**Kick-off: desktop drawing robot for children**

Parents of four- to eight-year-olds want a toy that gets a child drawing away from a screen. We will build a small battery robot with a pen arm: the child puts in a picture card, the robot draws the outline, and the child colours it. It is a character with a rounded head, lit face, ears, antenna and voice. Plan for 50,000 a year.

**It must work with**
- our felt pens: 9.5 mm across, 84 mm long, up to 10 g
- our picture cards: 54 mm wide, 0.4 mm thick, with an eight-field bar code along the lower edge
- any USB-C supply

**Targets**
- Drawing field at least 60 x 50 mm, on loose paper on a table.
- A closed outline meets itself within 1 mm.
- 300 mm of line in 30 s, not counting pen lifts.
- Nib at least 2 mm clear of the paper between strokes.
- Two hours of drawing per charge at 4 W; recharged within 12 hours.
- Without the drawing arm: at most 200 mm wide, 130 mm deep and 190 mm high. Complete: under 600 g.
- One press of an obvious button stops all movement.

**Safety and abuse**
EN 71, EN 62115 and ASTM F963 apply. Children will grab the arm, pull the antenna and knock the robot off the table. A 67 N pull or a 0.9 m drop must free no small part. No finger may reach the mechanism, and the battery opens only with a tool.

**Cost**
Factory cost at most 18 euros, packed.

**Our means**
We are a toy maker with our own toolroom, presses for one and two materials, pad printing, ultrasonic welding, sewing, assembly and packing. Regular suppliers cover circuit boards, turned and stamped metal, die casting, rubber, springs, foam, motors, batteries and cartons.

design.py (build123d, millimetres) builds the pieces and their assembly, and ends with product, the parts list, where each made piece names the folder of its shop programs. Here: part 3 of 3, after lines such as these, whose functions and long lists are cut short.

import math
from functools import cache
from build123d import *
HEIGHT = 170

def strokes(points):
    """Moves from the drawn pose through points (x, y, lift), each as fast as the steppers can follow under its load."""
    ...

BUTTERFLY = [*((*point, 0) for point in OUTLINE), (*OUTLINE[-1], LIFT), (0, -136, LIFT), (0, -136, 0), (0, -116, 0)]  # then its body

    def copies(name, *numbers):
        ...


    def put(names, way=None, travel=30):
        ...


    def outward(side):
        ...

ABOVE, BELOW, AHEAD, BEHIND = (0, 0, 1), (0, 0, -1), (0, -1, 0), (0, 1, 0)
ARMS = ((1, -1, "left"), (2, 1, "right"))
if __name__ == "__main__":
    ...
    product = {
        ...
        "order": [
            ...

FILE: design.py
            {"group": "face", "steps": [put(["Face window-1"]), put(["Diffuser-1"], BEHIND)]},  # the diffuser is moulded on, not put on
            {"group": "top", "steps": [put(["Top strip-1"]), put(["Antenna-1"], ABOVE)]},
            {"group": "front", "steps": [
                put(["Front shell-1"]), put(["@face"], BEHIND, 60),
                put(["Face board-1"], BEHIND, 60), put(copies("Screw", 9, 10), BEHIND, 60), put(["@top"], ABOVE)]},
            put(["@back"], BEHIND, 90), put(["@front"], AHEAD, 70), put(copies("Screw", 13, 14), BEHIND, 100),
            put(copies("Foot", 1, 2, 3, 4), BELOW), put(copies("Long screw", 5, 6, 7, 8), BELOW, 40), put(copies("Grip pad", 1, 2, 3, 4), BELOW),
            put(["Cell plug-1"], BELOW), put(["Cell-1"], BELOW), put(["Cell door-1"], BELOW), put(copies("Door screw", 1, 2), BELOW),
            *({"group": f"{name} arm", "steps": [put([f"Arm plug-{n}"]), put([f"Arm magnet-{n}"], outward(s)), put([f"{name.title()} upper arm-1"], outward(s))]} for n, s, name in ARMS),
            *(put([f"@{name} arm"], outward(s)) for _, s, name in ARMS),
            {"group": "forearms", "steps": [put(["Left forearm-1"]), put(["Right forearm-1"], ABOVE), put(["Holder cap-1"], ABOVE)]},
            put(["@forearms"], ABOVE), put(copies("Elbow pin", 1, 2), ABOVE), put(copies("Elbow screw", 1, 2), BELOW),
            put(["Pen barrel-1", "Pen nib-1", "Pen plug-1"], ABOVE, 70),
        ],
        "show": [{"light": True, "seconds": 0.2}, *strokes(BUTTERFLY)],
        "spec": {"size": [None, None, HEIGHT], "grams": 518, "volts": 3.7, "watts": 4, "run_hours": 2},
    }
